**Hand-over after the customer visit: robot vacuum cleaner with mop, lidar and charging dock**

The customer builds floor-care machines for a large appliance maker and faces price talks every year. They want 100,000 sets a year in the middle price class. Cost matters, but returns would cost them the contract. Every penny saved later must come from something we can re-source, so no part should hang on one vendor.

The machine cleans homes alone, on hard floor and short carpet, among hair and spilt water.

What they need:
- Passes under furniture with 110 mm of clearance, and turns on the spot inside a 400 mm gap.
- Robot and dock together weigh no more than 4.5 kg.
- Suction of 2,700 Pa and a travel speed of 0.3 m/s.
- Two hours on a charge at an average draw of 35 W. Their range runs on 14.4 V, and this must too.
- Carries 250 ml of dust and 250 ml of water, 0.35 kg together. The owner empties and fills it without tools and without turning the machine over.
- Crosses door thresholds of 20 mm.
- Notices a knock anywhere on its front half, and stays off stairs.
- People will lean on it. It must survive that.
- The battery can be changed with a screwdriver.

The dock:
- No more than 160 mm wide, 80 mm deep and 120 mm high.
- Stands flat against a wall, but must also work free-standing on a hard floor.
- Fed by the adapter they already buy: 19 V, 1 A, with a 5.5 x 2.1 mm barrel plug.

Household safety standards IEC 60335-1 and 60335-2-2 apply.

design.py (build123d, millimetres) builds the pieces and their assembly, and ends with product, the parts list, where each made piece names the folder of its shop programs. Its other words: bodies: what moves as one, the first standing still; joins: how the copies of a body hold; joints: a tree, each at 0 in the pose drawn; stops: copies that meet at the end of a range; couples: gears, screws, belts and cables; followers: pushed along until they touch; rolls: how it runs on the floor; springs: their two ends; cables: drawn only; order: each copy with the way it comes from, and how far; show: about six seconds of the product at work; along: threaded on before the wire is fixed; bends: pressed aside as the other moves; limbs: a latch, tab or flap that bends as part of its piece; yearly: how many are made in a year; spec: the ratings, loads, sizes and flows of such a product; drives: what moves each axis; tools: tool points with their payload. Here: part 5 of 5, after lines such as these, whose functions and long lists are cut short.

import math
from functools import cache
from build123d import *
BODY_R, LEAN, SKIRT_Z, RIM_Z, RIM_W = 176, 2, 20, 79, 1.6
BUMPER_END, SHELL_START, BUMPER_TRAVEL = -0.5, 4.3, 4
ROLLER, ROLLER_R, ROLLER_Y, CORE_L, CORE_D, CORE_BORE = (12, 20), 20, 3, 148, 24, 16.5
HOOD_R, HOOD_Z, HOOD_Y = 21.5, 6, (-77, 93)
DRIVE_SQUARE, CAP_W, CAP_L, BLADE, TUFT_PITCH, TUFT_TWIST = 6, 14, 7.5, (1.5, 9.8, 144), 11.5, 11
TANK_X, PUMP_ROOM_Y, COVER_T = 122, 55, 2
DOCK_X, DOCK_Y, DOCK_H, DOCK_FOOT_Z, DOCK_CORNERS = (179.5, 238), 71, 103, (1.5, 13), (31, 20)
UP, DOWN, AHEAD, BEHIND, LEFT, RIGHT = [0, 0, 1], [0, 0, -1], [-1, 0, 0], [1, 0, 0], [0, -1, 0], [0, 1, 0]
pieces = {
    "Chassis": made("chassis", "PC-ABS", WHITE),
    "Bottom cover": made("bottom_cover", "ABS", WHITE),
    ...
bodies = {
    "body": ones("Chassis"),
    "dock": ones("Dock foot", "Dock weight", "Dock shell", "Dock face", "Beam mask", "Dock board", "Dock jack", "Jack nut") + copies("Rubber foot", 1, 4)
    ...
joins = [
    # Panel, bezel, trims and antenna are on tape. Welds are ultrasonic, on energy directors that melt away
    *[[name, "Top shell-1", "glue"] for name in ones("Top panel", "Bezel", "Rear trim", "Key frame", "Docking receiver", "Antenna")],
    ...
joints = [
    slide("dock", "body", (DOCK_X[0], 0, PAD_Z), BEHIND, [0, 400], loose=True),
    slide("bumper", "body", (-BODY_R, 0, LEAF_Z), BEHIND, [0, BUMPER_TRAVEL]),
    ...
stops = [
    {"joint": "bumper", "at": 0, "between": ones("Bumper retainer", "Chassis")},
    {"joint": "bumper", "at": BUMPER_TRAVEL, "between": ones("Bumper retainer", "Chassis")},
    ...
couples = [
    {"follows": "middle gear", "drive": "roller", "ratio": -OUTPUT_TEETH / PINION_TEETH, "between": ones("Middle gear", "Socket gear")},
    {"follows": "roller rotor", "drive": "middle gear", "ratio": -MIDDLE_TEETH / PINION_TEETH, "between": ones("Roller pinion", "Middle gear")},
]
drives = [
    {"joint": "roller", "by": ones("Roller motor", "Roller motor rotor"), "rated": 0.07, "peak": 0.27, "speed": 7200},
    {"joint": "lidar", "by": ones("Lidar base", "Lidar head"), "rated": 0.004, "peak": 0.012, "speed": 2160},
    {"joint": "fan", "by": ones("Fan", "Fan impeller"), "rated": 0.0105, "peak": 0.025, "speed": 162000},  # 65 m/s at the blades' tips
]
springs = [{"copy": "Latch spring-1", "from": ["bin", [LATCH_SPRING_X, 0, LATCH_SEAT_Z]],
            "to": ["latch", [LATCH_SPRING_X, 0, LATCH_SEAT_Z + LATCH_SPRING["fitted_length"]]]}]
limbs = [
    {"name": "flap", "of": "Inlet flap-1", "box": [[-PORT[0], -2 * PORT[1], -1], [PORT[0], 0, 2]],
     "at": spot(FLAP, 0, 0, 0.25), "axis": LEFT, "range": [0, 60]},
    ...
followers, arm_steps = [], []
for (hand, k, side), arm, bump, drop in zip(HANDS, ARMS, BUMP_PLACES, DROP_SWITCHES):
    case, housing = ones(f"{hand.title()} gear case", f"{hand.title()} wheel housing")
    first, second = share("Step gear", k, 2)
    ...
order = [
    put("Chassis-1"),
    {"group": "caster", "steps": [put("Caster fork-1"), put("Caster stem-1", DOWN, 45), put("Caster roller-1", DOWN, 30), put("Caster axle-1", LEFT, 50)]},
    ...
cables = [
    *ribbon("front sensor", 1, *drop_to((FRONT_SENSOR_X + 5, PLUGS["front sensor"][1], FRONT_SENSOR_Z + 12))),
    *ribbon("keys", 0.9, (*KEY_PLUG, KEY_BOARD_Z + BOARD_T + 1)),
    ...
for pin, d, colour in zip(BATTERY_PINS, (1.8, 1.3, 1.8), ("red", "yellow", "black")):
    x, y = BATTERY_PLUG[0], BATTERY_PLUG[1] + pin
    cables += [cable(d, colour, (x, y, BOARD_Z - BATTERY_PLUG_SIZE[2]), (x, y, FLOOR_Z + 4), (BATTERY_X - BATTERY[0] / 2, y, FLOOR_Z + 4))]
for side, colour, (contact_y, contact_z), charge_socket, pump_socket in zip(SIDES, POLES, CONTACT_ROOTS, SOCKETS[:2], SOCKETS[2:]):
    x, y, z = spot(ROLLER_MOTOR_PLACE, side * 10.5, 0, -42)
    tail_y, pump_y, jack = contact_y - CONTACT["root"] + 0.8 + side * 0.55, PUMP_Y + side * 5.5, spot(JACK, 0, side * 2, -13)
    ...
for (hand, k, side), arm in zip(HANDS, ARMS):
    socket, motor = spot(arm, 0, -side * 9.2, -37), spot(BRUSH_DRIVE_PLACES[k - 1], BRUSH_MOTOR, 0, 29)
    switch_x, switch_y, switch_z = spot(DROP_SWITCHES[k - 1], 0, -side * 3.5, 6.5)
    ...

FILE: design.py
product = {
    "name": "Robot vacuum cleaner with mop, lidar and charging dock",
    "yearly": 100000,
    "pieces": pieces,
    "bodies": bodies,
    "joins": joins,
    "joints": joints,
    "stops": stops,
    "couples": couples,
    "followers": followers,
    "springs": springs,
    "bends": [["Bellows-1", "Roller frame-1"], *[[f"Bay contact-{k}", f"Pump pad-{k}"] for k in (1, 2)], *[[f"Dock contact-{k}", f"Charge pad-{k}"] for k in (1, 2)]],
    "limbs": limbs,
    "rolls": {"along": AHEAD, "wheels": [["left wheel", "Tyre-1"], ["right wheel", "Tyre-2"], ["caster roller", "Caster roller-1"]]},
    "drives": drives,
    "tools": [{"on": "Dust bin-1", "at": [TANK_X, 0, 35], "payload_kg": 0.35}],  # 250 ml of water and a bin of dust
    "cables": cables,
    "order": order,
    "show": [
        {"move": {"lidar": 360, "fan": 720}, "seconds": 0.8},
        {"move": {"roll": 300, "dock": 300, "lidar": 1440, "fan": 3600, "roller": -1440, "left brush": -1080, "right brush": 1080}, "seconds": 2.6, "steady": True},
        {"move": {"bumper": BUMPER_TRAVEL, "lidar": 1620}, "seconds": 0.4},
        {"move": {"roll": 0, "dock": 0, "bumper": 0, "lidar": 2520, "fan": 5760, "roller": -2520, "left brush": -1800, "right brush": 1800}, "seconds": 2.2},
    ],
    "spec": {
        "grams": 4050,  # 3.5 kg of robot; the weighted dock's 0.55 kg is an estimate
        "size": [None, 2 * BODY_R, DOCK_H],
        "volts": 14.4,
        "watts": 35,
        "run_hours": 2,
        "flows": [{"of": "air", "bar": 0.027, "in": [ROLLER[0] + 8, ROLLER_Y + 3 * TUFT_PITCH, HOOD_Z], "out": [60, -158, 50], "open": {"flap": 60}, "bore": 8}],
    },
}
